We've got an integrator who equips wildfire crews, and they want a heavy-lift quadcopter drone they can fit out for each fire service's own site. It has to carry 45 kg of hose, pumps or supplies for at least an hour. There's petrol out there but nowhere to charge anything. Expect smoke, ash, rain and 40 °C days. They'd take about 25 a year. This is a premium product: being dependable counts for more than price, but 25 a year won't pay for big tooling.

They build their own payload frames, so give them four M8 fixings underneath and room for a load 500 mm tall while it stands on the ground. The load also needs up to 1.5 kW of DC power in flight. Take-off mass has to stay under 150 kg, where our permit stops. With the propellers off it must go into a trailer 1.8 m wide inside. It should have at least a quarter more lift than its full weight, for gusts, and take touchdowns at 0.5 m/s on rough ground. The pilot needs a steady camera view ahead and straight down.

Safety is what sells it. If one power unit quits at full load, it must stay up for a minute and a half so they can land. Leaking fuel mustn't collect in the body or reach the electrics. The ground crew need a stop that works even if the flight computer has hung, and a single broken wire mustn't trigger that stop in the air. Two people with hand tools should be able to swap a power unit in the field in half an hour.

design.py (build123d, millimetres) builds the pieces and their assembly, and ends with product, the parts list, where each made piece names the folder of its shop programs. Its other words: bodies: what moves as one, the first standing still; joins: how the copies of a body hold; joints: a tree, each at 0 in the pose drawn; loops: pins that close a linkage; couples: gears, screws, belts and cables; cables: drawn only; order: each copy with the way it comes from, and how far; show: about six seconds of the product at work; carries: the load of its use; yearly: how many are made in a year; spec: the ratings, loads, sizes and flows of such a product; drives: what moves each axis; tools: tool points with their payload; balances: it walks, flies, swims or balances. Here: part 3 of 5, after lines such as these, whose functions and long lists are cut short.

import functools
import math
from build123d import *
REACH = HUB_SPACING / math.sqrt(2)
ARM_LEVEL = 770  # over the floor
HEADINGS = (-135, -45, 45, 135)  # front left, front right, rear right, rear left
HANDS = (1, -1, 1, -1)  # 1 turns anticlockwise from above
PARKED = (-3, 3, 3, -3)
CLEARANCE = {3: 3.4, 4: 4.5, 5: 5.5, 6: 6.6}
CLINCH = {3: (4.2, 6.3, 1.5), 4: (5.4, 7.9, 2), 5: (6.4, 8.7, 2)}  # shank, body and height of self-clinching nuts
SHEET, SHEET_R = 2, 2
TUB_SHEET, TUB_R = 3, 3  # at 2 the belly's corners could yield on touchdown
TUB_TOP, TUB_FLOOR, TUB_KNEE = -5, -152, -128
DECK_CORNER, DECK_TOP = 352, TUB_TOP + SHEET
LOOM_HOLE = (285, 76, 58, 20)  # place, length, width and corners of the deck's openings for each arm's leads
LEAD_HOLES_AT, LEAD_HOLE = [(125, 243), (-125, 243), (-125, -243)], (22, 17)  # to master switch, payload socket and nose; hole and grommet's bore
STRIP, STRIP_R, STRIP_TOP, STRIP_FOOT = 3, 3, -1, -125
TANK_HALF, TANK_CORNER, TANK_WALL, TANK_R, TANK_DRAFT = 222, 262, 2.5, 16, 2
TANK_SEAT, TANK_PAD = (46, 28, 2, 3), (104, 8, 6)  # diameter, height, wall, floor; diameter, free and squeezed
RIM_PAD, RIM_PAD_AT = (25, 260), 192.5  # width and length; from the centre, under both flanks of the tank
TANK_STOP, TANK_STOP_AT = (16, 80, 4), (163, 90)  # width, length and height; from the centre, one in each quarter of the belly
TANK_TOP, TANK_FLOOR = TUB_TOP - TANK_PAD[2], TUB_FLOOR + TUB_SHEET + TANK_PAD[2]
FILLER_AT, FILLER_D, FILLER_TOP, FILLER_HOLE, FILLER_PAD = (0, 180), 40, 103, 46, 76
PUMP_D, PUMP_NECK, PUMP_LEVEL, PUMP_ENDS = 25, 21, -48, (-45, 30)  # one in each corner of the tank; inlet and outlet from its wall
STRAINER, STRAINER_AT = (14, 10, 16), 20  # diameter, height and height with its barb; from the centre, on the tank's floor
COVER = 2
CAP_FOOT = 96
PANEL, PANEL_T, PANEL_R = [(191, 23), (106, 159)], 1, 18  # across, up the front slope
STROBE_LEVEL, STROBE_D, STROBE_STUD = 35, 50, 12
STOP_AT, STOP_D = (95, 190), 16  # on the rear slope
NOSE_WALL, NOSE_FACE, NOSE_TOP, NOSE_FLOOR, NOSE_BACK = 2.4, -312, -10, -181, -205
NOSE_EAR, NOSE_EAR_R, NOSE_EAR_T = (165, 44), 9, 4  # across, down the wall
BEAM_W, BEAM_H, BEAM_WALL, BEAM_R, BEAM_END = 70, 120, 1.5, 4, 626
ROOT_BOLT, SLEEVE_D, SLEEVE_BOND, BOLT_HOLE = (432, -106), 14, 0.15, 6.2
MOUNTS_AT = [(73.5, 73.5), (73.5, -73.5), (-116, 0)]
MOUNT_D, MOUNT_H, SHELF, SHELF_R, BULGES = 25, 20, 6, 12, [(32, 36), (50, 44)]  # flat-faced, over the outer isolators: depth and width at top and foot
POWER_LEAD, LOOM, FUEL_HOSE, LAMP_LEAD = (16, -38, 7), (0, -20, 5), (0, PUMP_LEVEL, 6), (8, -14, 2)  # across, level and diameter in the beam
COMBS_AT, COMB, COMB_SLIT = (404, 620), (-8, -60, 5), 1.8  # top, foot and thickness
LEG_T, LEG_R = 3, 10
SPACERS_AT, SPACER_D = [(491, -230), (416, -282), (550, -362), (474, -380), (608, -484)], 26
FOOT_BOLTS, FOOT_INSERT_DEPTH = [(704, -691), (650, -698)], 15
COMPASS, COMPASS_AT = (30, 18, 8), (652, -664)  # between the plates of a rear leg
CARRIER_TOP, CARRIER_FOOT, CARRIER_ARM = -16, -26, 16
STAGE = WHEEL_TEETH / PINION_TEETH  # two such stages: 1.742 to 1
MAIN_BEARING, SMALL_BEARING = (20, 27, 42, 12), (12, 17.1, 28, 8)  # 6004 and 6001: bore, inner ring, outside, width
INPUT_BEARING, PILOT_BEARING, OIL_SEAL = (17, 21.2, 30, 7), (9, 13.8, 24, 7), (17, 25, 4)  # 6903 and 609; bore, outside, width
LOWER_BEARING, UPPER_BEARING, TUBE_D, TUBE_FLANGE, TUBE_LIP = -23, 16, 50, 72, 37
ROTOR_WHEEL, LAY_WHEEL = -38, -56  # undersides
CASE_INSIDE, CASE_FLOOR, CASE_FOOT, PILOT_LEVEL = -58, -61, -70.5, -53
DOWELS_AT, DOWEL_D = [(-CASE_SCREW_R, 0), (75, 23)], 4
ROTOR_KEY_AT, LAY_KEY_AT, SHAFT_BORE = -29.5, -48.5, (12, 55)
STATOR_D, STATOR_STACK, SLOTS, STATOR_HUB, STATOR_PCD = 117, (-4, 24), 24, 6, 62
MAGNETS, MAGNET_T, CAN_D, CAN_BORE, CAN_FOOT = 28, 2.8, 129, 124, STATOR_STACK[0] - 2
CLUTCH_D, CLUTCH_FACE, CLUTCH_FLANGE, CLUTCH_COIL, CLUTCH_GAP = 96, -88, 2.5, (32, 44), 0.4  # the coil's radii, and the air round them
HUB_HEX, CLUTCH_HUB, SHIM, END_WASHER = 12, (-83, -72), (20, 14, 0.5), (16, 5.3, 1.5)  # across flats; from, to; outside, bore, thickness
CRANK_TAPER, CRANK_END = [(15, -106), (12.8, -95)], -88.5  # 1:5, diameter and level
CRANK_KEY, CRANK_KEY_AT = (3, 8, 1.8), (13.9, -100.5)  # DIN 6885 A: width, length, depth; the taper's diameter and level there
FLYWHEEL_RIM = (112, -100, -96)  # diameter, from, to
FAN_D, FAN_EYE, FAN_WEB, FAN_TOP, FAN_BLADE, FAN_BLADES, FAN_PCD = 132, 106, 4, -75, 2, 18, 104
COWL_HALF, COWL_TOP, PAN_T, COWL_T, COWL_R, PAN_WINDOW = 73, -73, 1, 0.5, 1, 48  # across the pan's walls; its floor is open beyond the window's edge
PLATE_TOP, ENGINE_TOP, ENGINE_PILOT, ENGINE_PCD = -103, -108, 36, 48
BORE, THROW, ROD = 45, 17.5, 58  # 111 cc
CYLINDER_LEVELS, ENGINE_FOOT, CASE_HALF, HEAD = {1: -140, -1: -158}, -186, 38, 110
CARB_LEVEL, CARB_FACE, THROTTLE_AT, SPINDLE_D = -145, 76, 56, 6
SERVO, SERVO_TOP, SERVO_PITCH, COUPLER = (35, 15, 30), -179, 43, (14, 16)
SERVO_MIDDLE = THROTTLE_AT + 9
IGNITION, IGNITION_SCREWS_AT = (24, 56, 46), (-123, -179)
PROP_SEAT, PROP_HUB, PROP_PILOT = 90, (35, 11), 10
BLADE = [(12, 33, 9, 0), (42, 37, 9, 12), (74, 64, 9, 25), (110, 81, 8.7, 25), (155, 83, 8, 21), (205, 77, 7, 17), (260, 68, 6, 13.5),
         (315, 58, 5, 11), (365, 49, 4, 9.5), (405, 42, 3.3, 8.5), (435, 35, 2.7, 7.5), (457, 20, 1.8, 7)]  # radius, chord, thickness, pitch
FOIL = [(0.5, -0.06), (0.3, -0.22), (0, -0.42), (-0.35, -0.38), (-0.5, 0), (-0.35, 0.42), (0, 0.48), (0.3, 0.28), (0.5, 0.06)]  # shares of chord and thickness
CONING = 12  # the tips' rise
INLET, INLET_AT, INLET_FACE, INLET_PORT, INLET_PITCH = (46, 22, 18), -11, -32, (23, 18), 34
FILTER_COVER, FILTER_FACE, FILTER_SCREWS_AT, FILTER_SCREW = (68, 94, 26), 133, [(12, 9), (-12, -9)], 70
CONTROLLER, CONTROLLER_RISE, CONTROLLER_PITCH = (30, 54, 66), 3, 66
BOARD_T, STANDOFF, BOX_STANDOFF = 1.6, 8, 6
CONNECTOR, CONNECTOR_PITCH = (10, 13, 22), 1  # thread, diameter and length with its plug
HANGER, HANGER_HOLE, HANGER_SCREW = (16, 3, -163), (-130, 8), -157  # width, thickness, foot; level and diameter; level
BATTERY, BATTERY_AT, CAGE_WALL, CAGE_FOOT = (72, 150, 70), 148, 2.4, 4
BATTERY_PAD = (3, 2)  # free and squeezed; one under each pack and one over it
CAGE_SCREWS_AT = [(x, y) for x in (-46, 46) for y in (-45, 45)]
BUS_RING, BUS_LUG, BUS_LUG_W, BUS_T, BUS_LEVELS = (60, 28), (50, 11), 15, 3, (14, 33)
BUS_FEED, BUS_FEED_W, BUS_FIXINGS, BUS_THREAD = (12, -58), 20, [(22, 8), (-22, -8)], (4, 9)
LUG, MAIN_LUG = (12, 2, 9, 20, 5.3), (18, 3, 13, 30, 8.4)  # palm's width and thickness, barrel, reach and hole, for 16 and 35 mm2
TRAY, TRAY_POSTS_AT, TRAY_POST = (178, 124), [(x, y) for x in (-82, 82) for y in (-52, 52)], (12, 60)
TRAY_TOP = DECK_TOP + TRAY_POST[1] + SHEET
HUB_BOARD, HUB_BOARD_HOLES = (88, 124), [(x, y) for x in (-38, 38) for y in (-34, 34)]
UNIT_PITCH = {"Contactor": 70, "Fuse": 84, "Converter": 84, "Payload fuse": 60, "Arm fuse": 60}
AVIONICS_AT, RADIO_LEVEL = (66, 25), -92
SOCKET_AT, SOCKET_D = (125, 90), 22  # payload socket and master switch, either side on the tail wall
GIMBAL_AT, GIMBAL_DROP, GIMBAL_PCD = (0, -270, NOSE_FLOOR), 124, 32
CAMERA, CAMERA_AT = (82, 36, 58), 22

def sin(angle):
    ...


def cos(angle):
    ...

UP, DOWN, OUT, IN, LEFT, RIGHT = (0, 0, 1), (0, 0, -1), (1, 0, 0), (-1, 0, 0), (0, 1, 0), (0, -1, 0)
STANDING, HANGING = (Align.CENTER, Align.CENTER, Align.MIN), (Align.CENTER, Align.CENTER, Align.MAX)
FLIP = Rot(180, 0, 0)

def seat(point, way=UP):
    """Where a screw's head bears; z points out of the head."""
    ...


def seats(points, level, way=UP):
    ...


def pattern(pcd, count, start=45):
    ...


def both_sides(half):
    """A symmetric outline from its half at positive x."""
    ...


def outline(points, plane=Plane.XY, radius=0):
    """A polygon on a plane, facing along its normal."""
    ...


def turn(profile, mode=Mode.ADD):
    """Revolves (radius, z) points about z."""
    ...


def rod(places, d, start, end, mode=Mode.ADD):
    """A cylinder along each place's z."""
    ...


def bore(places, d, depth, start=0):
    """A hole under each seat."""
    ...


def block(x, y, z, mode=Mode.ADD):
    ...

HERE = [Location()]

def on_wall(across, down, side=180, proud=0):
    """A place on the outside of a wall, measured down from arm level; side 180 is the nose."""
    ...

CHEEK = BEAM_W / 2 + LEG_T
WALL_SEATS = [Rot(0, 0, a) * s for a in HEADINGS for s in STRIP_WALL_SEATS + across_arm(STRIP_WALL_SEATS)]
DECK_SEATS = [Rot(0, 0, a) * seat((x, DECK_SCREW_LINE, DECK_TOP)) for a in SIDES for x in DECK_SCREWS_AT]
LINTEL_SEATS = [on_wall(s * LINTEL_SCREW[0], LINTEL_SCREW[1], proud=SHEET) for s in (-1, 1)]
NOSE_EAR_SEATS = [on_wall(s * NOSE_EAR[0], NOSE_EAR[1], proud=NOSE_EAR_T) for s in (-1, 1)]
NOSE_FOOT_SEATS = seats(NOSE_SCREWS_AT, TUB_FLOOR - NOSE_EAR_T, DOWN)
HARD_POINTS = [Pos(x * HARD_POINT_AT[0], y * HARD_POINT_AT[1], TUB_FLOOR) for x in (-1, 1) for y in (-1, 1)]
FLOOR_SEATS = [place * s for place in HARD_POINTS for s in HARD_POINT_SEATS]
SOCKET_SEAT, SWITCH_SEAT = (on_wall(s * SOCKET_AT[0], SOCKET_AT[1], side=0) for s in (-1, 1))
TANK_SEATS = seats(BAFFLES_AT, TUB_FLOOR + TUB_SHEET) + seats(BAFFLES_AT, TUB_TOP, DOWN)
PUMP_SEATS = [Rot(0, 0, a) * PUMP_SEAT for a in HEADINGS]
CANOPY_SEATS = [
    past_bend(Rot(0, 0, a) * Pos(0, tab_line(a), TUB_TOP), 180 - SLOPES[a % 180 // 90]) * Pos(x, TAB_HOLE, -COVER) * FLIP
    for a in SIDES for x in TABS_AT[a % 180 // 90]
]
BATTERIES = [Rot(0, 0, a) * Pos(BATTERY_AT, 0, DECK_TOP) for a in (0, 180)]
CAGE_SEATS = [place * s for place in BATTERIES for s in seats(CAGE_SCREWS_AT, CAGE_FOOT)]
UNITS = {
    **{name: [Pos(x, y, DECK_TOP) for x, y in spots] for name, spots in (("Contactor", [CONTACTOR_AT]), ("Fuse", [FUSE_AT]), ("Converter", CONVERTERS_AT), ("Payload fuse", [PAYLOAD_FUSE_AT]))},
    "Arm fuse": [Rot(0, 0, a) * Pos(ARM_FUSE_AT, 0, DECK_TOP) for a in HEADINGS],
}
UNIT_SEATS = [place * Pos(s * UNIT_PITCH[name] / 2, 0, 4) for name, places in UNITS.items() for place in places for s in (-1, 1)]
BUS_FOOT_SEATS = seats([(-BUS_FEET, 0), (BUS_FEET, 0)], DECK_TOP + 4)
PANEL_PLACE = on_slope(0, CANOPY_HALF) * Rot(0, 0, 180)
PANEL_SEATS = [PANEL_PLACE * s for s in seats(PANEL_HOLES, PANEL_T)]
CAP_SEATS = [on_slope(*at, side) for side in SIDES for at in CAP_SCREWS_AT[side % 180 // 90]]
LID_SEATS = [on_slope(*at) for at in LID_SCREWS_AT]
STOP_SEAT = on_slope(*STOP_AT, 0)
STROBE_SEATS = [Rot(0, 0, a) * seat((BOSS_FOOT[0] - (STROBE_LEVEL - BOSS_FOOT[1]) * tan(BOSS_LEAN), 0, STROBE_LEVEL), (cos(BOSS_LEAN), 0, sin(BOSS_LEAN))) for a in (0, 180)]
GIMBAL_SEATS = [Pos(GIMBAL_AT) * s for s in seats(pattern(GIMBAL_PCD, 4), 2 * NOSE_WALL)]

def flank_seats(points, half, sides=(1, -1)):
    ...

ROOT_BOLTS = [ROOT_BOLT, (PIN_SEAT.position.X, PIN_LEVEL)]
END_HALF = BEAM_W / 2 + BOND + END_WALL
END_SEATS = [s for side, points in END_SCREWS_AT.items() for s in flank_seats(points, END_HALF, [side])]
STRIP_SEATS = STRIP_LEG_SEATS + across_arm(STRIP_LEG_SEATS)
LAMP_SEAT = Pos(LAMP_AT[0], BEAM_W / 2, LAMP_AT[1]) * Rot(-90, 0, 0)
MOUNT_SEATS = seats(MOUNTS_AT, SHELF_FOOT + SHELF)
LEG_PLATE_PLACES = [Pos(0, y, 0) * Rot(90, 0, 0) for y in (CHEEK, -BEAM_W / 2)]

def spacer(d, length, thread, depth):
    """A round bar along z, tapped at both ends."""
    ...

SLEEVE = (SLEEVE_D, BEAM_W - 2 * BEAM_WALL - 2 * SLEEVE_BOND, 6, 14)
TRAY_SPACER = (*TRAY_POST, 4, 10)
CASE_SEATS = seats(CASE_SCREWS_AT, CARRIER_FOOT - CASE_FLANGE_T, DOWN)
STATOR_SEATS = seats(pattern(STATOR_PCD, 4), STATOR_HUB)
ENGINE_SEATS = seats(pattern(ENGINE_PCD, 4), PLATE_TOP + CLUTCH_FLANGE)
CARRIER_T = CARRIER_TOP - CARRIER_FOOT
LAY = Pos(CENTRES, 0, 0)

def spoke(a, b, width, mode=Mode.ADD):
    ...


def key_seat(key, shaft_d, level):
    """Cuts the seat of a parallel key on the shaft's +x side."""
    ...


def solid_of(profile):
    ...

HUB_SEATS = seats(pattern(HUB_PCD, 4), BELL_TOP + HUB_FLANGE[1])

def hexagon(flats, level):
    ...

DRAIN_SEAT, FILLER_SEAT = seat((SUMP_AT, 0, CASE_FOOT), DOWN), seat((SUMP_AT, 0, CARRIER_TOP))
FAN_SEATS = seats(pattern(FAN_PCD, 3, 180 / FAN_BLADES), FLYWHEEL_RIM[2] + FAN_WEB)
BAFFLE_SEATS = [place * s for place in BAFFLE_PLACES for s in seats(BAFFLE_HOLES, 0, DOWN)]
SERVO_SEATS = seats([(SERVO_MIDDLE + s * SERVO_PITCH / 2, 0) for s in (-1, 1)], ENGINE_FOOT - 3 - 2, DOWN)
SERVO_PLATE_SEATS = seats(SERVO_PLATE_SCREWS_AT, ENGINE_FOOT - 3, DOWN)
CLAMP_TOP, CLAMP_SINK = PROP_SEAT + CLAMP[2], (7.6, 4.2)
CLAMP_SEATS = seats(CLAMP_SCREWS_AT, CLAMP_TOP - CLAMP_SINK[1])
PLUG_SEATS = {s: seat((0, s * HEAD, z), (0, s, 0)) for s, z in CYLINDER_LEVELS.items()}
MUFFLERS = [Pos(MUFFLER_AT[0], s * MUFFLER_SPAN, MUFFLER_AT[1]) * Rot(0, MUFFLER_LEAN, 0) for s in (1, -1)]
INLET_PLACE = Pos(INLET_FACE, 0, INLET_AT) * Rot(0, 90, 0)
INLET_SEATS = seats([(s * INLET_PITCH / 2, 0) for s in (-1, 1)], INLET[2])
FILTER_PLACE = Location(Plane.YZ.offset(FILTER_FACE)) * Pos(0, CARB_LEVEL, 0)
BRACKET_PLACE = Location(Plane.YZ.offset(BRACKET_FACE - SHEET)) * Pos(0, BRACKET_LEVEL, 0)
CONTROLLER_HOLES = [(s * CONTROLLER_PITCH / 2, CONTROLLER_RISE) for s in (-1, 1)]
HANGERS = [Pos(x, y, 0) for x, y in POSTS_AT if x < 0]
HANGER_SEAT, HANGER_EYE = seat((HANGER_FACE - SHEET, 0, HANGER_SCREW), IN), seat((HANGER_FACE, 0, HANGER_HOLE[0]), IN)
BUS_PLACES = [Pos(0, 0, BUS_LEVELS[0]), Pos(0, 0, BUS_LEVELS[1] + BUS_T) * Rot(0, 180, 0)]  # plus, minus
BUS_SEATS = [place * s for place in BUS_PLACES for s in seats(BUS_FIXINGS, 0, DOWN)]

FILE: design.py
def make_battery_cage():
    """Shuts a pack in on all sides"""
    width, length, height = *BATTERY[:2], BATTERY[2] + 2 * BATTERY_PAD[1]
    with BuildPart() as cage:
        Box(width + 2 * CAGE_WALL + 0.6, length + 2 * CAGE_WALL + 0.6, height + CAGE_WALL, align=STANDING)
        fillet(cage.edges().filter_by(Axis.Z), 3)
        with BuildSketch():
            for x, y in CAGE_SCREWS_AT[2:]:
                spoke((-x, y), (x, y), 16)
        extrude(amount=CAGE_FOOT)
        Box(width + 0.6, length + 0.6, height, align=STANDING, mode=Mode.SUBTRACT)
        with BuildSketch(Plane.XY.offset(height)):
            with GridLocations(1, length / 3, 1, 3):
                RectangleRounded(width - 22, length / 3 - 16, 8)
        extrude(amount=CAGE_WALL, mode=Mode.SUBTRACT)
        extrude(outline(both_sides([(24, 10), (24, 40), (0, 62)]), Plane.XZ, 4), length, both=True, mode=Mode.SUBTRACT)
        bore(seats(CAGE_SCREWS_AT, CAGE_FOOT), CLEARANCE[4], CAGE_FOOT)
    return cage.part


def make_tray_post():
    return spacer(*TRAY_SPACER)


def make_tray():
    with BuildPart() as tray:
        with BuildSketch():
            RectangleRounded(*TRAY, 8)
            RectangleRounded(62, 104, 10, mode=Mode.SUBTRACT)
        extrude(amount=SHEET)
        bore(seats(TRAY_POSTS_AT, SHEET), CLEARANCE[4], SHEET)
        bore(seats(HUB_BOARD_HOLES, SHEET), CLINCH[3][0], SHEET)
    return tray.part


# ================================================================ bought: standard parts
@functools.cache
def cap_screw(d, length):
    """ISO 4762"""
    head, key = {3: (5.5, 2.5), 4: (7, 3), 5: (8.5, 4), 6: (10, 5), 8: (13, 6)}[d]
    with BuildPart() as screw:
        turn(solid_of([(d / 2, -length), (d / 2, 0), (head / 2, 0), (head / 2, d)]))
        with BuildSketch(Plane.XY.offset(d)):
            RegularPolygon(key / 2, 6, major_radius=False)
        extrude(amount=-0.55 * d, mode=Mode.SUBTRACT)
    return screw.part


@functools.cache
def button_screw(d, length):
    """ISO 7380"""
    head, key = {3: (5.7, 2), 4: (7.6, 2.5), 5: (9.5, 3), 6: (10.5, 4)}[d]
    with BuildPart() as screw:
        turn(solid_of([(d / 2, -length), (d / 2, 0), (head / 2, 0), (head / 2, 0.12 * d), (0.4 * head, 0.35 * d), (0.65 * key, 0.55 * d)]))
        with BuildSketch(Plane.XY.offset(0.55 * d)):
            RegularPolygon(key / 2, 6, major_radius=False)
        extrude(amount=-0.35 * d, mode=Mode.SUBTRACT)
    return screw.part


@functools.cache
def bush(outside, inside, low, high):
    """Bearing rings, inserts, standoffs, dowels and set screws."""
    with BuildPart() as part:
        rod(HERE, outside, low, high)
        if inside:
            rod(HERE, inside, low, high, Mode.SUBTRACT)
    return part.part


@functools.cache
def nut(d, flats, height):
    with BuildPart() as part:
        with BuildSketch():
            RegularPolygon(flats / 2, 6, major_radius=False)
            Circle(d / 2, mode=Mode.SUBTRACT)
        extrude(amount=height)
    return part.part


@functools.cache
def clinch_nut(d):
    shank, body, height = CLINCH[d]
    with BuildPart() as part:
        turn([(d / 2, -0.9), (shank / 2, -0.9), (shank / 2, 0), (body / 2, 0), (body / 2, height), (d / 2, height)])
    return part.part


@functools.cache
def parallel_key(key, shaft_d):
    width, length, depth = key
    with BuildPart() as part:
        with BuildSketch(Plane.YZ.offset(shaft_d / 2 - depth)):
            SlotOverall(length, width, rotation=90)
        extrude(amount=width)
    return part.part


def make_anchor_nut():
    with BuildPart() as anchor:
        with BuildSketch():
            SlotOverall(20, 9)
        extrude(amount=0.8)
        rod(HERE, 5.5, 0, 3.8)
        rod(HERE, 3, 0, 3.8, Mode.SUBTRACT)
    return anchor.part


def make_isolator():
    with BuildPart() as mount:
        turn(solid_of([(3, -CARRIER_T), (3, 0), (MOUNT_D / 2, 0), (MOUNT_D / 2, 2), (MOUNT_D / 2 - 2, MOUNT_H / 2), (MOUNT_D / 2, MOUNT_H - 2), (MOUNT_D / 2, MOUNT_H)]))
        bore([seat((0, 0, MOUNT_H))], 6, 8)
    return mount.part


def make_hand_bolt():
    """Pins the arm between its strips while their screws go in or come out."""
    with BuildPart() as bolt:
        turn(solid_of([(3, -18), (3, 0), (7, 0), (7, 30), (9, 46), (9, 62), (4, 62), (4, 68)]))
        rod([Pos(0, 0, 54) * Rot(0, 90, 0)], 13, -25, 25)
    return bolt.part


# ================================================================ bought: propellers and motor
def propeller(hand):
    """36 x 15 inch carbon propeller with a 10 mm pilot."""
    level = PROP_SEAT + PROP_HUB[1] / 2
    with BuildPart() as prop:
        for way in (0, 180):
            sections = []
            for radius, chord, thick, pitch in BLADE:
                aft = min(1, (radius - BLADE[0][0]) / 80) * (chord - 30) * 0.3
                rise = CONING * (radius / BLADE[-1][0]) ** 2
                foil = [(aft + chord * x, thick * y) for x, y in FOIL]
                points = [(Rot(0, 0, way) * Pos(hand * (x * cos(pitch) + y * sin(pitch)), radius, level + rise + y * cos(pitch) - x * sin(pitch))).position for x, y in foil]
                sections.append(Face(Wire([Edge.make_spline(points, parameters=list(range(len(FOIL)))), Edge.make_line(points[-1], points[0])])))
            loft(sections)
        block((-PROP_HUB[0], PROP_HUB[0]), (-16, 16), (PROP_SEAT - 5, CLAMP_TOP), Mode.SUBTRACT)
        block((-PROP_HUB[0] / 2, PROP_HUB[0] / 2), (-16, 16), (PROP_SEAT, PROP_SEAT + PROP_HUB[1]))
        bore([seat((0, 0, PROP_SEAT + PROP_HUB[1]))], PROP_PILOT, PROP_HUB[1])
    return prop.part


def make_stator():
    """Wound 24-slot stator on its aluminium hub, with Hall sensors and a thermistor"""
    low, high = STATOR_STACK
    with BuildPart() as stator:
        turn([(TUBE_D / 2, 0), (37, 0), (37, low), (42, low), (42, high), (37, high), (37, STATOR_HUB), (TUBE_D / 2, STATOR_HUB)])
        with BuildSketch(Plane.XY.offset(low)):
            with PolarLocations(STATOR_D / 2 - 1.5, SLOTS):
                Rectangle(2.4, 12.5)
            with PolarLocations(49, SLOTS):
                Rectangle(16, 5)
        extrude(amount=high - low)
        with PolarLocations(49.5, SLOTS), Locations((0, 0, (low + high) / 2)):
            Box(12, 10, high - low + 8)  # coils
        bore(STATOR_SEATS, CLEARANCE[4], STATOR_HUB)
    return stator.part


def make_magnets():
    """28 NdFeB arcs on their spacer ring"""
    low, high = STATOR_STACK
    with BuildPart() as ring:
        turn([(CAN_BORE / 2 - MAGNET_T, low), (CAN_BORE / 2 - 0.03, low), (CAN_BORE / 2 - 0.03, high), (CAN_BORE / 2 - MAGNET_T, high)])
        with PolarLocations(CAN_BORE / 2 - MAGNET_T, MAGNETS), Locations((0, 0, low + 2)):
            Box(4, 2.4, high - low, align=STANDING, mode=Mode.SUBTRACT)
    return ring.part


def make_clutch_field():
    """The fixed coil; its spigot stands in the engine plate's bore."""
    flange, (inner, outer), top, pilot = PLATE_TOP + CLUTCH_FLANGE, CLUTCH_COIL, CLUTCH_FACE - 3 - CLUTCH_GAP, ENGINE_PILOT / 2 - 0.015
    with BuildPart() as field:
        turn([(14.5, PLATE_TOP - 2), (pilot, PLATE_TOP - 2), (pilot, PLATE_TOP), (outer, PLATE_TOP), (outer, top), (inner, top), (inner, flange), (14.5, flange)])
        bore(ENGINE_SEATS, CLEARANCE[5], CLUTCH_FLANGE)
    return field.part


# The flywheel (1.2e-3 kg m2 with crank and fan) and the hub's rubber (70 N m/rad) smooth firing pulses of -20 to +75 N m to within 10 +- 4 N m, which never reverses.
def make_clutch_rotor():
    """Also the engine's flywheel; a lock nut draws it onto the crankshaft's keyed taper, which holds 110 N m in either sense."""
    (wide, foot), (narrow, top) = CRANK_TAPER
    (inner, outer), web, (rim, low, high) = (CLUTCH_COIL[0] - CLUTCH_GAP, CLUTCH_COIL[1] + CLUTCH_GAP), CLUTCH_FACE - 3, FLYWHEEL_RIM
    with BuildPart() as rotor:
        turn([(wide / 2, foot), (13.5, foot), (13.5, top), (17, web), (inner - 2.4, web), (inner - 2.4, low), (inner, low), (inner, web), (outer, web), (outer, low), (rim / 2, low),
              (rim / 2, high), (CLUTCH_D / 2, high), (CLUTCH_D / 2, CLUTCH_FACE), (13, CLUTCH_FACE), (13, top + 2), (11, top), (narrow / 2, top)])
        bore(FAN_SEATS, 3, high - low, FAN_WEB)
        reach = CRANK_KEY_AT[0] / 2 - CRANK_KEY[2] + CRANK_KEY[0] + 0.2
        with Locations((reach / 2, 0, foot)):
            Box(reach, CRANK_KEY[0], top - foot, align=STANDING, mode=Mode.SUBTRACT)
    return rotor.part


def make_clutch_armature():
    """Elastic hub and friction plate. Three leaf springs lift the plate by 0.3, as shimmed, into the 1 mm gap behind it."""
    (low, high), back = CLUTCH_HUB, CLUTCH_FACE + 3.5
    with BuildPart() as armature:
        turn([(29, CLUTCH_FACE), (CLUTCH_D / 2, CLUTCH_FACE), (CLUTCH_D / 2, back), (29, back)])
        rod(seats(pattern(68, 3), back), 8, 0, 1)
        turn([(0, low), (22, low), (22, back + 1), (38, back + 1), (38, back + 2.5), (24, back + 2.5), (24, high - 3), (10, high - 3), (10, high), (0, high)])
        extrude(hexagon(HUB_HEX, low), high - low, mode=Mode.SUBTRACT)
    return armature.part


def make_oil_seal():
    shaft, outside, width = OIL_SEAL
    with BuildPart() as seal:
        turn([(shaft / 2 + 0.8, 0), (outside / 2 + 0.05, 0), (outside / 2 + 0.05, width), (shaft / 2 + 0.8, width), (shaft / 2 - 0.2, width - 1), (shaft / 2 + 0.8, width - 2)])
    return seal.part


def oil_plug(head):
    """M8 with its sealing washer."""
    with BuildPart() as plug:
        turn(solid_of([(4, -8), (4, 0), (6, 0), (6, head - 0.5), (5.5, head)]))
        extrude(hexagon(4, head), -3, mode=Mode.SUBTRACT)
    return plug.part


def make_box_connector():
    d, outside, length = CONNECTOR
    with BuildPart() as connector:
        turn(solid_of([(d / 2, -4), (d / 2, 0), (outside / 2, 0), (outside / 2, 3), (d / 2, 3), (d / 2, 5), (outside / 2, 5), (outside / 2, 13), (d / 2, 14), (4, length)]))
    return connector.part


def make_fuel_coupling():
    """Both halves shut when they are parted."""
    with BuildPart() as coupling:
        turn([(1.5, -15), (2.5, -15), (2.5, -9), (4, -9), (4, 0), (7, 0), (7, 16), (5, 16), (5, 21), (2.5, 21), (2.5, 27), (1.5, 27)])
    return coupling.part


def make_loom_clip():
    """Its two barbed legs snap in behind the hanger."""
    shank, back = HANGER_HOLE[1] / 2, -HANGER[1] - 0.1
    with BuildPart() as clip:
        turn([(0, back - 6), (shank - 0.5, back - 6), (shank + 0.5, back - 0.5), (shank + 0.5, back), (shank, back), (shank, 0), (6.5, 0), (6.5, 12), (0, 12)])
        with Locations((0, 0, back - 6)):
            Box(2 * shank + 2, 5, 6 - back, align=STANDING, mode=Mode.SUBTRACT)
        rod([Pos(0, 0, 8) * Rot(0, 90, 0)], LOOM[2], -8, 8, Mode.SUBTRACT)
    return clip.part


# ================================================================ bought: opposed two-stroke twin
CRANK_ROOM = (30, -173, -125)  # radius, floor, roof
PISTON_AT = math.sqrt(ROD**2 - THROW**2)
CARB_SEAT = seat((CASE_HALF, 0, CARB_LEVEL), OUT)
IGNITION_SEATS = [seat((-CASE_HALF - 3, 0, z), IN) for z in IGNITION_SCREWS_AT]
FILTER_SEATS = [FILTER_PLACE * s for s in seats(FILTER_SCREWS_AT, SHEET)]
MUFFLER_SEATS = [place * INLET_PLACE * s for place in MUFFLERS for s in INLET_SEATS]
BARRELS = {s: seat((0, 0, z), (0, s, 0)) for s, z in CYLINDER_LEVELS.items()}

def make_crankcase():
    with BuildPart() as case:
        rod(HERE, 70, ENGINE_FOOT, ENGINE_TOP)
        rod(HERE, ENGINE_PILOT - 0.04, ENGINE_TOP, ENGINE_TOP + 2.5)
        rod(HERE, 30, ENGINE_TOP, PLATE_TOP, Mode.SUBTRACT)
        for s, z in CYLINDER_LEVELS.items():
            block((-27, 27), (0, s * CASE_HALF), (z - 26, z + 26))
        block((-CASE_HALF, 0), (-12, 12), (ENGINE_FOOT + 2, IGNITION_SCREWS_AT[0] + 6))
        block((0, CASE_HALF), (-18, 18), (CARB_LEVEL - 18, CARB_LEVEL + 18))
        rod(HERE, 2 * CRANK_ROOM[0], *CRANK_ROOM[1:], Mode.SUBTRACT)
        rod(HERE, 15.06, ENGINE_FOOT + 2, PLATE_TOP, Mode.SUBTRACT)
        rod(BARRELS.values(), BORE, 24, CASE_HALF, Mode.SUBTRACT)
        bore([CARB_SEAT], 19, 12)
        bore(ENGINE_SEATS, 5, 12, PLATE_TOP + CLUTCH_FLANGE - ENGINE_TOP)
        bore(SERVO_PLATE_SEATS, 4, 9, 3)
        bore(IGNITION_SEATS, 4, 7, 3)
    return case.part


def cylinder(side):
    barrel, exhaust = BARRELS[side], MUFFLERS[side < 0] * INLET_PLACE
    with BuildPart() as jug:
        rod([barrel], 50, CASE_HALF, HEAD)
        for out in range(CASE_HALF + 12, HEAD + 1, 6):
            with BuildSketch(Plane.XZ.offset(-side * out)):
                with Locations((0, CYLINDER_LEVELS[side])):
                    RectangleRounded(64, 58, 12)
            extrude(amount=1.8 * side)
        with BuildSketch(Plane(exhaust)):
            SlotOverall(INLET_PORT[0] + 4, INLET[1])
        extrude(amount=-58)
        with BuildSketch(Plane(exhaust)):
            SlotOverall(*INLET[:2])
        extrude(amount=-9)
        rod([barrel], BORE, CASE_HALF, THROW + ROD + 24, Mode.SUBTRACT)
        with BuildSketch(Plane(exhaust)):
            SlotOverall(*INLET_PORT)
        extrude(amount=-66, mode=Mode.SUBTRACT)
        bore(BAFFLE_SEATS[1 - side:3 - side], 3, 7, COWL_T)
        rod([barrel], 10, HEAD - 12, HEAD, Mode.SUBTRACT)
        bore([exhaust * s for s in INLET_SEATS], 4, 9, INLET[2])
    return jug.part


def make_crankshaft():
    with BuildPart() as crank:
        rod(HERE, 15, ENGINE_FOOT + 2, CRANK_ROOM[1] + 1)
        turn(solid_of([(7.5, CRANK_ROOM[2] - 1), *[(d / 2, z) for d, z in CRANK_TAPER], (6, CRANK_TAPER[1][1]), (6, CRANK_END)]))
        key_seat(CRANK_KEY, *CRANK_KEY_AT)
        upper, lower = CYLINDER_LEVELS.values()
        for low, high in ((CRANK_ROOM[1] + 1, lower - 5.1), (lower + 5.1, upper - 5.1), (upper + 5.1, CRANK_ROOM[2] - 1)):
            rod(HERE, 50, low, high)
        for s, z in CYLINDER_LEVELS.items():
            rod([Pos(s * THROW, 0, z)], 13.94, -6, 6)
    return crank.part


def make_con_rod():
    with BuildPart() as con_rod:
        with BuildSketch():
            Circle(10.5)
            with Locations((ROD, 0)):
                Circle(8)
            spoke((0, 0), (ROD, 0), 9)
            Circle(7, mode=Mode.SUBTRACT)
            with Locations((ROD, 0)):
                Circle(5, mode=Mode.SUBTRACT)
        extrude(amount=5, both=True)
    return con_rod.part


def make_piston():
    """With its pin, along y."""
    with BuildPart() as piston:
        rod([Rot(-90, 0, 0)], BORE - 0.08, -12, 20)
        rod([Rot(-90, 0, 0)], BORE - 5, -12, 15, Mode.SUBTRACT)
        for s in (-1, 1):
            rod(HERE, 16, s * 5.1, s * 19)
        rod(HERE, 9.94, -6, 6)
    return piston.part


def make_carburettor():
    length = CARB_FACE - CASE_HALF
    with BuildPart() as carb:
        block((CASE_HALF, CARB_FACE), (-18, 18), (CARB_LEVEL - 16, CARB_LEVEL + 16))
        rod([CARB_SEAT], 19, 0, length, Mode.SUBTRACT)
        rod([Pos(THROTTLE_AT, 0, CARB_LEVEL)], SPINDLE_D + 0.02, -16, 16, Mode.SUBTRACT)
        rod([seat((THROTTLE_AT + 10, -18, CARB_LEVEL + 8), RIGHT)], 5, 0, 6)  # fuel nipple
        bore(FILTER_SEATS, 4, 14, FILTER_FACE + SHEET - CARB_FACE)
    return carb.part


def make_throttle():
    with BuildPart() as valve:
        rod(HERE, SPINDLE_D - 0.04, SERVO_TOP + 9.5, CARB_LEVEL + 18)
        rod(HERE, 10, CARB_LEVEL + 16.1, CARB_LEVEL + 18)
        rod([seat((0, 0, CARB_LEVEL), OUT)], 18.6, -0.5, 0.5)
    return valve.part


def make_spark_plug():
    with BuildPart() as plug:
        turn(solid_of([(5, -9), (5, 0), (6.5, 0), (6.5, 8), (4.5, 8), (4.5, 22), (2, 22), (2, 28)]))
        with BuildSketch(Plane.XY.offset(1.5)):
            RegularPolygon(7, 6, major_radius=False)
        extrude(amount=6)
    return plug.part


PLUG_LEAD = (25, 32)  # how far up the cap the lead leaves, and its boot's length


def make_plug_cap():
    with BuildPart() as cap:
        turn(solid_of([(9, 9), (9, 20), (8, 21), (8, 31), (6, 33)]))
        rod([seat((0, 0, PLUG_LEAD[0]), OUT)], 9, 0, PLUG_LEAD[1])
        block((-3, 3), (-16, 16), (20.5, 23))  # the screen's clamp and its two screws
        rod(seats([(0, -12.5), (0, 12.5)], 23), 5, 0, 3)
        turn(solid_of([(4.35, 8), (4.35, 22), (2, 22), (2, 28)]), Mode.SUBTRACT)
    return cap.part


def make_air_filter():
    """Pleated oval element on a base that seats on the carburettor."""
    width, height, radius = FILTER_COVER
    depth = FILTER_FACE - CARB_FACE
    with BuildPart() as element:
        with BuildSketch():
            RectangleRounded(width - 10, height - 10, radius - 4)
        extrude(amount=18 - depth)
        with BuildSketch():
            RectangleRounded(width - 26, height - 26, radius - 12)
        extrude(amount=21 - depth, mode=Mode.SUBTRACT)
        with BuildSketch(Plane.XY.offset(-3)):
            with GridLocations(width - 10, 6, 2, 9):
                Rectangle(6, 2.5)
        extrude(amount=24 - depth, mode=Mode.SUBTRACT)
        rod(HERE, 40, -depth, 18 - depth)
        rod(seats(FILTER_SCREWS_AT, 0), 9, -depth, 0)  # pillars under the cover
        rod(HERE, 19, -depth, 0, Mode.SUBTRACT)
        bore(seats(FILTER_SCREWS_AT, 0), CLEARANCE[4], depth)
    return element.part


def make_filter_screw():
    with BuildPart() as screw:
        turn(solid_of([(2, -FILTER_SCREW), (2, 0), (4, 0), (4, 3), (2.5, 4), (2.5, 9), (4, 10), (4, 14)]))
    return screw.part


def make_servo():
    length, width, height = SERVO
    with BuildPart() as servo:
        block((SERVO_MIDDLE - length / 2, SERVO_MIDDLE + length / 2), (-width / 2, width / 2), (SERVO_TOP - height, SERVO_TOP))
        block((SERVO_MIDDLE - 25, SERVO_MIDDLE + 25), (-width / 2, width / 2), (ENGINE_FOOT - 5, ENGINE_FOOT - 3))
        bore([seat((THROTTLE_AT, 0, SERVO_TOP))], SPINDLE_D + 0.02, 6)
        bore(SERVO_SEATS, CLEARANCE[3], 2)
    return servo.part


def make_ignition():
    depth, width, height = IGNITION
    middle = sum(IGNITION_SCREWS_AT) / 2
    with BuildPart() as unit:
        block((-CASE_HALF - depth, -CASE_HALF), (-width / 2, width / 2), (middle - height / 2, middle + height / 2))
        fillet(unit.edges().filter_by(Axis.X), 4)
        block((-CASE_HALF - 3, -CASE_HALF), (-7, 7), (IGNITION_SCREWS_AT[1] - 5, IGNITION_SCREWS_AT[0] + 5))
        bore(IGNITION_SEATS, CLEARANCE[4], 3)
    return unit.part


CONTROLLER_SEATS = [BRACKET_PLACE * s for s in seats(CONTROLLER_HOLES, -3, DOWN)]


def make_controller():
    """Regenerating motor controller; two locking supply plugs and the signal plug below, phases above."""
    depth, width, height = CONTROLLER
    with BuildPart() as unit:
        with Locations((0, CONTROLLER_RISE)):
            Box(width, height, depth, align=HANGING)
            fillet(unit.edges().filter_by(Axis.Z), 4)
            Box(CONTROLLER_PITCH + 8, 16, 3, align=HANGING)
            with Locations((0, 0, -depth)), GridLocations(1, height - 22, 1, 2):
                Box(width - 14, 4, 3, mode=Mode.SUBTRACT)
        rod([seat((x, CONTROLLER_RISE - height / 2, -depth + 10), RIGHT) for x in (-16, 0, 16)], 12, 0, 10)
        bore(seats(CONTROLLER_HOLES, 0), CLEARANCE[3], 3)
    return unit.part


# ================================================================ bought: units in the body
def brick(size, radius=3):
    with BuildPart() as unit:
        Box(*size, align=STANDING)
        fillet(unit.edges().filter_by(Axis.Z), radius)
    return unit.part


def footed(body, pitch):
    """A unit with two screw ears."""
    with BuildPart() as unit:
        add(body)
        with BuildSketch():
            SlotCenterToCenter(pitch, 14)
        extrude(amount=4)
        bore(seats([(-pitch / 2, 0), (pitch / 2, 0)], 4), CLEARANCE[4], 4)
    return unit.part


def make_strainer():
    d, height, top = STRAINER
    with BuildPart() as strainer:
        turn([(0, 0), (d / 2, 0), (d / 2, height), (2.5, height), (2.5, top), (1.5, top), (1.5, height), (0, height)])
    return strainer.part


def make_fuel_pump():
    """Sits in the tank's wall under the deck, facing its arm; it draws through a weighted hose with a strainer."""
    inlet, outlet = PUMP_ENDS
    with BuildPart() as pump:
        turn(solid_of([(2.5, inlet), (2.5, inlet + 7), (9.5, inlet + 7), (9.5, -10), (PUMP_NECK / 2, -8), (PUMP_NECK / 2, 2), (PUMP_D / 2 + 4, 2), (PUMP_D / 2 + 4, 5),
                       (12, 5), (12, outlet - 10), (2.5, outlet - 10), (2.5, outlet)]))
    return pump.part


def grommet(hole, spigot, wall):
    """Seals a spigot in a wall, squeezed by about a fifth."""
    inside, outside = spigot / 2 - 0.3, hole / 2 + 0.3
    with BuildPart() as ring:
        turn([(inside, -wall - 3), (outside - 1, -wall - 3), (outside + 0.4, -wall - 0.4), (outside, -wall), (outside, 0), (outside + 4, 0), (outside + 4, 2), (inside, 2)])
    return ring.part


def make_loom_grommet():
    """Lines a deck opening, so that leads and hose don't chafe."""
    _, length, width, radius = LOOM_HOLE
    with BuildPart() as grommet:
        for grow, low, high, mode in ((4, 0, 2, Mode.ADD), (0.3, -SHEET, 0, Mode.ADD), (0.8, -SHEET - 1.5, -SHEET, Mode.ADD), (-2, -SHEET - 1.5, 2, Mode.SUBTRACT)):
            with BuildSketch(Plane.XY.offset(low)):
                RectangleRounded(length + 2 * grow, width + 2 * grow, radius + grow)
            extrude(amount=high - low, mode=mode)
    return grommet.part


def make_contactor():
    with BuildPart() as contactor:
        rod(HERE, 52, 0, 46)
        rod(seats([(-13, 0), (13, 0)], 46), 14, 0, 12)
    return footed(contactor.part, UNIT_PITCH["Contactor"])


def cable_lug(width, thickness, barrel, reach, hole):
    with BuildPart() as lug:
        with BuildSketch():
            spoke((0, 0), (0.4 * reach, 0), width)
        extrude(amount=thickness)
        rod([seat((0, 0, barrel / 2), OUT)], barrel, 0.4 * reach, reach)
        bore([seat((0, 0, thickness))], hole, thickness)
    return lug.part


def make_filler_cap():
    """Vented expanding plug, drawn tightened; no wider than the neck, so the canopy lifts off over it with the tank shut."""
    inside = FILLER_D / 2 - TANK_WALL + 0.7
    with BuildPart() as cap:
        turn(solid_of([(inside - 1, -12), (inside, -10), (inside, 0), (FILLER_D / 2 - 0.5, 0), (FILLER_D / 2 - 0.5, 6), (FILLER_D / 2 - 3, 8)]))
    return cap.part


def make_strobe():
    radius, base, crown = STROBE_D / 2, 12, 82
    top = (radius * cos(crown), base + radius * sin(crown))
    with BuildPart() as lamp:
        with BuildSketch(Plane.XZ):
            with BuildLine():
                Polyline(top, (0, top[1]), (0, -11), (STROBE_STUD / 2, -11), (STROBE_STUD / 2, 0), (radius, 0), (radius, base))
                CenterArc((0, base), radius, 0, crown)
            make_face()
        revolve(axis=Axis.Z)
    return lamp.part


def make_stop_button():
    with BuildPart() as button:
        turn(solid_of([(STOP_D / 2, -24), (STOP_D / 2, 0), (11, 0), (11, 3), (6, 3), (6, 8), (14, 8), (14, 12), (10, 15)]))
    return button.part


def make_master_switch():
    with BuildPart() as switch:
        turn(solid_of([(SOCKET_D / 2, -14), (SOCKET_D / 2, 0), (14, 0), (14, 3), (12, 5)]))
        block((-6, 6), (-1, 1), (1, 5), Mode.SUBTRACT)  # key slot
    return switch.part


def make_socket():
    with BuildPart() as socket:
        turn([(0, -14), (SOCKET_D / 2, -14), (SOCKET_D / 2, 0), (15, 0), (15, 3), (SOCKET_D / 2, 3), (SOCKET_D / 2, 14), (9, 14), (9, 4), (0, 4)])
    return socket.part


# ================================================================ bought: gimbal, origin where its three axes cross
GIMBAL = Pos(GIMBAL_AT) * Pos(0, 0, -GIMBAL_DROP)
PAN_MOTOR, ROLL_MOTOR, TILT_MOTOR = (GIMBAL_DROP - 28, 50), (74, 46), (-40, 50)  # where each motor parts, and its diameter
CAMERA_SEAT, TRIPOD = seat((CAMERA_AT + 16, 0, -CAMERA[2] / 2 - 20), DOWN), (6.35, 1.27)  # 1/4-20 UNC
ROLL_AXIS, TILT_AXIS = Rot(-90, 0, 0), Rot(0, 90, 0)


def make_gimbal_base():
    level, d = PAN_MOTOR
    with BuildPart() as base:
        turn([(4.02, level), (d / 2 - 4, level), (d / 2, level + 4), (d / 2, GIMBAL_DROP), (4.02, GIMBAL_DROP)])
        rod([Pos(0, 0, level + 12) * TILT_AXIS], 5, -d / 2 - 8, -d / 2 + 2)
        rod([Pos(0, 0, level + 12) * TILT_AXIS], 11, -d / 2 - 13, -d / 2 - 7)  # thumb screw
        rod(HERE, 14, level + 14, level + 18, Mode.SUBTRACT)
        bore(seats(pattern(GIMBAL_PCD, 4), GIMBAL_DROP), 3, 8)
    return base.part


def make_pan_arm():
    level, (back, d) = PAN_MOTOR[0], ROLL_MOTOR
    with BuildPart() as arm:
        turn(solid_of([(13, level - 10), (17, level - 6), (17, level - 0.1), (3.98, level - 0.1), (3.98, level + 14.1), (6.9, level + 14.1), (6.9, level + 17)]))
        extrude(outline([(0, level - 2), (24, level - 2), (back + 22, 42), (back + 22, 0), (back + 10, 0), (back + 10, 37), (20, level - 12), (0, level - 10)], Plane.YZ), 12, both=True)
        rod([ROLL_AXIS], d, back, back + 24)
        rod([ROLL_AXIS], 8.04, back, back + 10, Mode.SUBTRACT)
        rod([ROLL_AXIS], 14, back + 10, back + 14, Mode.SUBTRACT)
    return arm.part


def make_roll_arm():
    (back, d), (side, drum) = ROLL_MOTOR, TILT_MOTOR
    with BuildPart() as arm:
        rod([ROLL_AXIS], d - 4, back - 10, back - 0.1)
        rod([ROLL_AXIS], 7.96, back - 1, back + 11)
        rod([ROLL_AXIS], 13.8, back + 10.1, back + 13)
        extrude(outline([(0, back - 10), (0, back - 1), (-44, back - 1), (-68, 46), (-68, 10), (-56, 10), (-56, 42), (-40, back - 10)]), 11, both=True)
        revolve(outline([(side - 42, 0), (side - 42, drum / 2 - 5), (side - 38, drum / 2), (side - 1, drum / 2), (side - 1, 4.02), (side - 12, 4.02), (side - 12, 7), (side - 16, 7), (side - 16, 0)]), Axis.X)
    return arm.part


def make_cradle():
    """Two bars clamp the camera between them."""
    side, (width, depth, height) = TILT_MOTOR[0], CAMERA
    with BuildPart() as cradle:
        rod([TILT_AXIS], 7.96, side - 13, side)
        rod([TILT_AXIS], 13.8, side - 15, side - 12.1)
        rod([TILT_AXIS], 44, side - 0.9, side + 6)
        block((side - 0.9, side + 6), (-11, 11), (-height / 2 - 20, height / 2 + 18))
        block((side, CAMERA_AT + width / 2 + 8), (-11, 11), (-height / 2 - 20, -height / 2 - 9))
        block((side, CAMERA_AT + width / 2 + 2), (-8, 8), (height / 2 + 8, height / 2 + 17))
        block((CAMERA_AT - 34, CAMERA_AT + 38), (-14, 14), (-height / 2 - 9, -height / 2))
        block((CAMERA_AT - 30, CAMERA_AT + 36), (-8, 8), (height / 2, height / 2 + 8))
        bore([CAMERA_SEAT], CLEARANCE[6], 20)
    return cradle.part


def make_camera():
    width, depth, height = CAMERA
    with BuildPart() as camera:
        Box(*CAMERA)
        fillet(camera.edges().filter_by(Axis.Y), 6)
        lens = seat((14, -depth / 2, 4), RIGHT)
        rod([lens], 36, 0, 8)
        rod([lens], 28, 6, 8, Mode.SUBTRACT)
        rod([seat((-25, -depth / 2, 5), RIGHT)], 15, 0, 1.5)
        bore([Pos(-CAMERA_AT, 0, 0) * CAMERA_SEAT], TRIPOD[0], 7, 20)
    return camera.part


def make_camera_screw():
    with BuildPart() as screw:
        turn(solid_of([(TRIPOD[0] / 2, -25), (TRIPOD[0] / 2, 0), (6, 0), (6, 2), (3.5, 3), (3.5, 10)]))
    return screw.part


# ================================================================ where each copy stands
def at(frames, places=HERE):
    return [frame * place for frame in frames for place in places]


def behind(places, depth):
    """The seat of a nut, so far behind each screw's head."""
    return [place * Pos(0, 0, -depth) * FLIP for place in places]


def sunk(places, depth):
    return [place * Pos(0, 0, -depth) for place in places]


def levels(*heights):
    return [Pos(0, 0, z) for z in heights]


def handed(frames, hand):
    return [frame for frame, own in zip(frames, HANDS) if own == hand]


BODY = [Pos(0, 0, ARM_LEVEL)]
ARMS = at(BODY, [Rot(0, 0, a) for a in HEADINGS])
PODS = at(ARMS, [Pos(REACH, 0, 0)])
ROTORS = [pod * Rot(0, 0, a) for pod, a in zip(PODS, PARKED)]
LAYS = [pod * LAY * Rot(0, 0, -a * STAGE) for pod, a in zip(PODS, PARKED)]
INPUTS = [pod * Rot(0, 0, a * STAGE**2) for pod, a in zip(PODS, PARKED)]
CANS = at(PODS, MUFFLERS)
LEG_SCREW_SEATS = flank_seats(SPACERS_AT, CHEEK)
MAIN_BEARINGS = at(PODS, levels(LOWER_BEARING, UPPER_BEARING))
LAY_BEARINGS = at(PODS, at([LAY], levels(CASE_INSIDE - SMALL_BEARING[3], CARRIER_FOOT)))
INPUT_BEARINGS, PILOT_BEARINGS = (at(PODS, levels(z)) for z in (CASE_INSIDE - INPUT_BEARING[3], PILOT_LEVEL))
COUPLER_PLACE = Pos(THROTTLE_AT, 0, SERVO_TOP + 1)
TRAY_PLACE = Pos(0, 0, TRAY_TOP - SHEET)
LEAD_TURN = 43  # the plug caps' leads leave inward and downward
CAP_PLACES = [Location(Plane(place.position, x_dir=(-cos(LEAD_TURN), 0, -sin(LEAD_TURN)), z_dir=(0, s, 0))) for s, place in PLUG_SEATS.items()]
LUG_PLACES = [Rot(0, 0, a) * Pos(BUS_LUG[0], s * BUS_LUG[1], z + BUS_T) for s, z in zip((1, -1), BUS_LEVELS) for a in HEADINGS]
MAIN_LUG_PLACES = [Pos(s * BUS_FEED[0], BUS_FEED[1], z + BUS_T) * Rot(0, 0, -90) for s, z in zip((1, -1), BUS_LEVELS)]
END_SEAT = seat((0, 0, CLUTCH_HUB[0]), DOWN)
COUPLING_SEAT, CLIP_SEAT = (hanger * HANGER_EYE for hanger in HANGERS)
COMPASS_PLACE = Pos(COMPASS_AT[0], BEAM_W / 2, COMPASS_AT[1]) * Rot(90, 0, 0)
COVER_NUTS = behind(PANEL_SEATS, PANEL_T + COVER) + behind(CAP_SEATS + LID_SEATS, 2 * COVER)
RADIO_PLACE = Pos(0, NOSE_FACE + NOSE_WALL, RADIO_LEVEL) * Rot(-90, 0, 0)

PLACES = {
    **dict.fromkeys(("Tub", "Deck", "Tank", "Canopy", "Cap", "Lid", "Nose", "Bus holder"), BODY),
    "Wall nut": at(BODY, behind(WALL_SEATS, STRIP + TUB_SHEET)),
    "Rim nut": at(BODY, behind(DECK_SEATS, SHEET + TUB_SHEET)),
    "Nose nut": at(BODY, behind(NOSE_EAR_SEATS + NOSE_FOOT_SEATS, NOSE_EAR_T + TUB_SHEET)),
    "Floor nut": at(BODY, behind(FLOOR_SEATS, 5 + TUB_SHEET)),
    "Deck nut": at(BODY, behind(CAGE_SEATS + UNIT_SEATS + BUS_FOOT_SEATS, 4 + SHEET)),
    "Hard point": at(BODY, HARD_POINTS),
    "Hard point screw": at(BODY, FLOOR_SEATS),
    "Payload socket": at(BODY, [SOCKET_SEAT]),
    "Master switch": at(BODY, [SWITCH_SEAT]),
    "Panel nut": at(BODY, behind([SOCKET_SEAT, SWITCH_SEAT], TUB_SHEET)),
    **dict.fromkeys(("Tank seat", "Tank pad"), at(BODY, TANK_SEATS)),
    "Rim pad": at(BODY, [Pos(s * RIM_PAD_AT, 0, TUB_FLOOR + TUB_SHEET) for s in (-1, 1)]),
    "Tank stop": at(BODY, [Pos(x * TANK_STOP_AT[0], y * TANK_STOP_AT[1], TUB_FLOOR + TUB_SHEET) for x in (-1, 1) for y in (-1, 1)]),
    "Seat nut": at(BODY, behind(TANK_SEATS[:4], TUB_SHEET) + behind(TANK_SEATS[4:], SHEET)),
    "Seat screw": at(BODY, sunk(TANK_SEATS, -TANK_SEAT[3])),
    **dict.fromkeys(("Pump grommet", "Fuel pump"), at(BODY, PUMP_SEATS)),
    "Strainer": at(ARMS, [Pos(STRAINER_AT, 0, TANK_FLOOR + TANK_WALL)]),
    "Lead grommet": at(BODY, seats(LEAD_HOLES_AT, DECK_TOP)),
    "Filler grommet": at(BODY, seats([FILLER_AT], CAP_FOOT)),
    "Loom grommet": at(ARMS, [Pos(LOOM_HOLE[0], 0, DECK_TOP)]),
    "Filler cap": at(BODY, [Pos(*FILLER_AT, FILLER_TOP)]),
    "Deck screw": at(BODY, DECK_SEATS),
    "Lintel": at(BODY, [on_wall(0, 0)]),
    "Lintel nut": at(BODY, sunk(LINTEL_SEATS, SHEET)),
    "Tab nut": at(BODY, sunk(CANOPY_SEATS, COVER)),
    "Lintel screw": at(BODY, LINTEL_SEATS),
    "Battery": at(BODY, sunk(BATTERIES, -BATTERY_PAD[1])),
    "Battery pad": at(BODY, BATTERIES + sunk(BATTERIES, -BATTERY_PAD[1] - BATTERY[2])),
    "Battery cage": at(BODY, BATTERIES),
    **{name: at(BODY, places) for name, places in UNITS.items()},
    "Unit screw": at(BODY, CAGE_SEATS + UNIT_SEATS + BUS_FOOT_SEATS),
    "Bus bar": at(BODY, BUS_PLACES),
    "Bus screw": at(BODY, BUS_SEATS),
    "Cable lug": at(BODY, LUG_PLACES),
    "Terminal nut": at(BODY, behind(LUG_PLACES, BUS_T)),
    "Terminal screw": at(BODY, sunk(LUG_PLACES, -LUG[1])),
    "Main lug": at(BODY, MAIN_LUG_PLACES),
    "Main screw": at(BODY, sunk(MAIN_LUG_PLACES, -MAIN_LUG[1])),
    "Main washer": at(BODY, behind(MAIN_LUG_PLACES, BUS_T)),
    "Main nut": at(BODY, behind(MAIN_LUG_PLACES, BUS_T + 1.6)),
    "Tray post": at(BODY, seats(TRAY_POSTS_AT, DECK_TOP)),
    "Tray post screw": at(BODY, seats(TRAY_POSTS_AT, TUB_TOP, DOWN)),
    "Tray": at(BODY, [TRAY_PLACE]),
    "Tray screw": at(BODY, seats(TRAY_POSTS_AT, TRAY_TOP)),
    "Tray standoff": at(BODY, at([TRAY_PLACE], seats(HUB_BOARD_HOLES, 0))),
    "Hub board": at(BODY, at([TRAY_PLACE], levels(STANDOFF))),
    "Hub board screw": at(BODY, at([TRAY_PLACE], seats(HUB_BOARD_HOLES, STANDOFF + BOARD_T))),
    "Flight controller": at(BODY, [Pos(AVIONICS_AT[0], 0, TRAY_TOP)]),
    "Satellite receiver": at(BODY, [Pos(-AVIONICS_AT[0], AVIONICS_AT[1], TRAY_TOP)]),
    "Stop receiver": at(BODY, [Pos(-AVIONICS_AT[0], -AVIONICS_AT[1], TRAY_TOP)]),
    "Compass": [ARMS[2] * COMPASS_PLACE],
    "Canopy screw": at(BODY, CANOPY_SEATS),
    "Panel": at(BODY, [PANEL_PLACE]),
    "Panel screw": at(BODY, PANEL_SEATS),
    "Cap screw": at(BODY, CAP_SEATS + LID_SEATS),
    "Cover nut": at(BODY, COVER_NUTS),
    "Strobe": at(BODY, STROBE_SEATS),
    "Strobe nut": at(BODY, behind(STROBE_SEATS, COVER)),
    "Stop button": at(BODY, [STOP_SEAT]),
    "Stop button nut": at(BODY, behind([STOP_SEAT], COVER)),
    "Nose screw": at(BODY, NOSE_FOOT_SEATS) + at(BODY, sunk(NOSE_EAR_SEATS, -1)),
    "Nose washer": at(BODY, NOSE_EAR_SEATS),
    "Radio": at(BODY, [RADIO_PLACE]),
    **dict.fromkeys(("Gimbal base", "Pan arm", "Roll arm", "Cradle"), at(BODY, [GIMBAL])),
    "Camera": at(BODY, [GIMBAL * Pos(CAMERA_AT, 0, 0)]),
    "Camera screw": at(BODY, [GIMBAL * CAMERA_SEAT]),
    "Gimbal screw": at(BODY, GIMBAL_SEATS),
    # arms and legs
    **dict.fromkeys(("Beam", "Strip", "Strip mirrored", "Foot"), ARMS),
    "Beam nut": at(ARMS, behind(END_SEATS, END_HALF - BEAM_W / 2 + BEAM_WALL)),
    "Arm end screw": at(ARMS, END_SEATS),
    "Arm lamp": at(ARMS, [LAMP_SEAT]),
    "Root sleeve": at(ARMS, flank_seats(ROOT_BOLTS, -SLEEVE[1] / 2, [1])),
    "Root bolt": [arm * s for arm, hand in zip(ARMS, HANDS) for s in flank_seats([ROOT_BOLT], CHEEK) + flank_seats(ROOT_BOLTS[1:], CHEEK + STRIP, [hand])],
    "Hand bolt": [arm * s for arm, hand in zip(ARMS, HANDS) for s in flank_seats(ROOT_BOLTS[1:], CHEEK + STRIP, [-hand])],
    "Leg plate": at(ARMS, LEG_PLATE_PLACES),
    "Leg spacer": at(ARMS, flank_seats(SPACERS_AT, -BEAM_W / 2, [1])),
    "Leg screw": at(ARMS, LEG_SCREW_SEATS),
    "Foot insert": at(ARMS, flank_seats(FOOT_BOLTS, BEAM_W / 2)),
    "Foot screw": at(ARMS, flank_seats(FOOT_BOLTS, CHEEK)),
    "Strip screw": at(ARMS, STRIP_SEATS),
    "Root nut": at(ARMS, behind(STRIP_SEATS, STRIP + LEG_T + BEAM_WALL)),
    "Loom comb": at(ARMS, [Location(Plane.YZ.offset(x)) for x in COMBS_AT]),
    "Wall screw": at(BODY, WALL_SEATS),
    # power modules
    **dict.fromkeys(("Arm end", "Carrier", "Bearing tube", "Stator", "Gear case", "Engine plate", "Clutch field", "Clutch rotor", "Crankcase", "Crankshaft",
                     "Cylinder high", "Cylinder low", "Carburettor", "Servo", "Servo plate", "Ignition", "Shroud", "Fan", "Cowl pan", "Cowl roof"), PODS),
    **dict.fromkeys(("Rotor shaft", "Bell", "Magnet can", "Magnets", "Hub", "Clamp"), ROTORS),
    **dict.fromkeys(("Input shaft", "Clutch armature"), INPUTS),
    **dict.fromkeys(("Main bearing inner", "Main bearing outer"), MAIN_BEARINGS),
    **dict.fromkeys(("Lay bearing inner", "Lay bearing outer"), LAY_BEARINGS),
    **dict.fromkeys(("Input bearing inner", "Input bearing outer"), INPUT_BEARINGS),
    "Propeller CCW": handed(ROTORS, 1),
    "Propeller CW": handed(ROTORS, -1),
    **dict.fromkeys(("Pilot bearing inner", "Pilot bearing outer"), PILOT_BEARINGS),
    "Isolator": at(PODS, seats(MOUNTS_AT, CARRIER_TOP)),
    "Isolator screw": at(PODS, MOUNT_SEATS),
    **dict.fromkeys(("Bearing spacer", "Inner spacer"), at(PODS, levels(LOWER_BEARING + MAIN_BEARING[3]))),
    "Stator screw": at(PODS, STATOR_SEATS),
    "Hub screw": at(ROTORS, HUB_SEATS),
    "Clamp screw": at(ROTORS, CLAMP_SEATS),
    "Layshaft": LAYS,
    "Wheel": [p for rotor, lay in zip(ROTORS, LAYS) for p in (rotor * Pos(0, 0, ROTOR_WHEEL), lay * Pos(0, 0, LAY_WHEEL))],
    "Wheel key": [p for rotor, lay in zip(ROTORS, LAYS) for p in (rotor * Pos(0, 0, ROTOR_KEY_AT), lay * Pos(0, 0, LAY_KEY_AT))],
    "Oil seal": at(PODS, levels(CASE_FOOT)),
    "Drain plug": at(PODS, [DRAIN_SEAT]),
    "Breather plug": at(PODS, [FILLER_SEAT]),
    "Clutch shim": at(INPUTS, levels(CLUTCH_HUB[1])),
    "End washer": at(INPUTS, [END_SEAT]),

    "End screw": at(INPUTS, sunk([END_SEAT], -END_WASHER[2])),
    "Crank key": at(PODS, levels(CRANK_KEY_AT[1])),
    "Crank nut": at(PODS, levels(CRANK_TAPER[1][1])),
    "Shaft nut": at(ROTORS, [seat((0, 0, ROTOR_WHEEL), DOWN)]),
    "Dowel": at(PODS, seats(DOWELS_AT, CARRIER_FOOT + 7, DOWN)),
    "Case screw": at(PODS, CASE_SEATS),
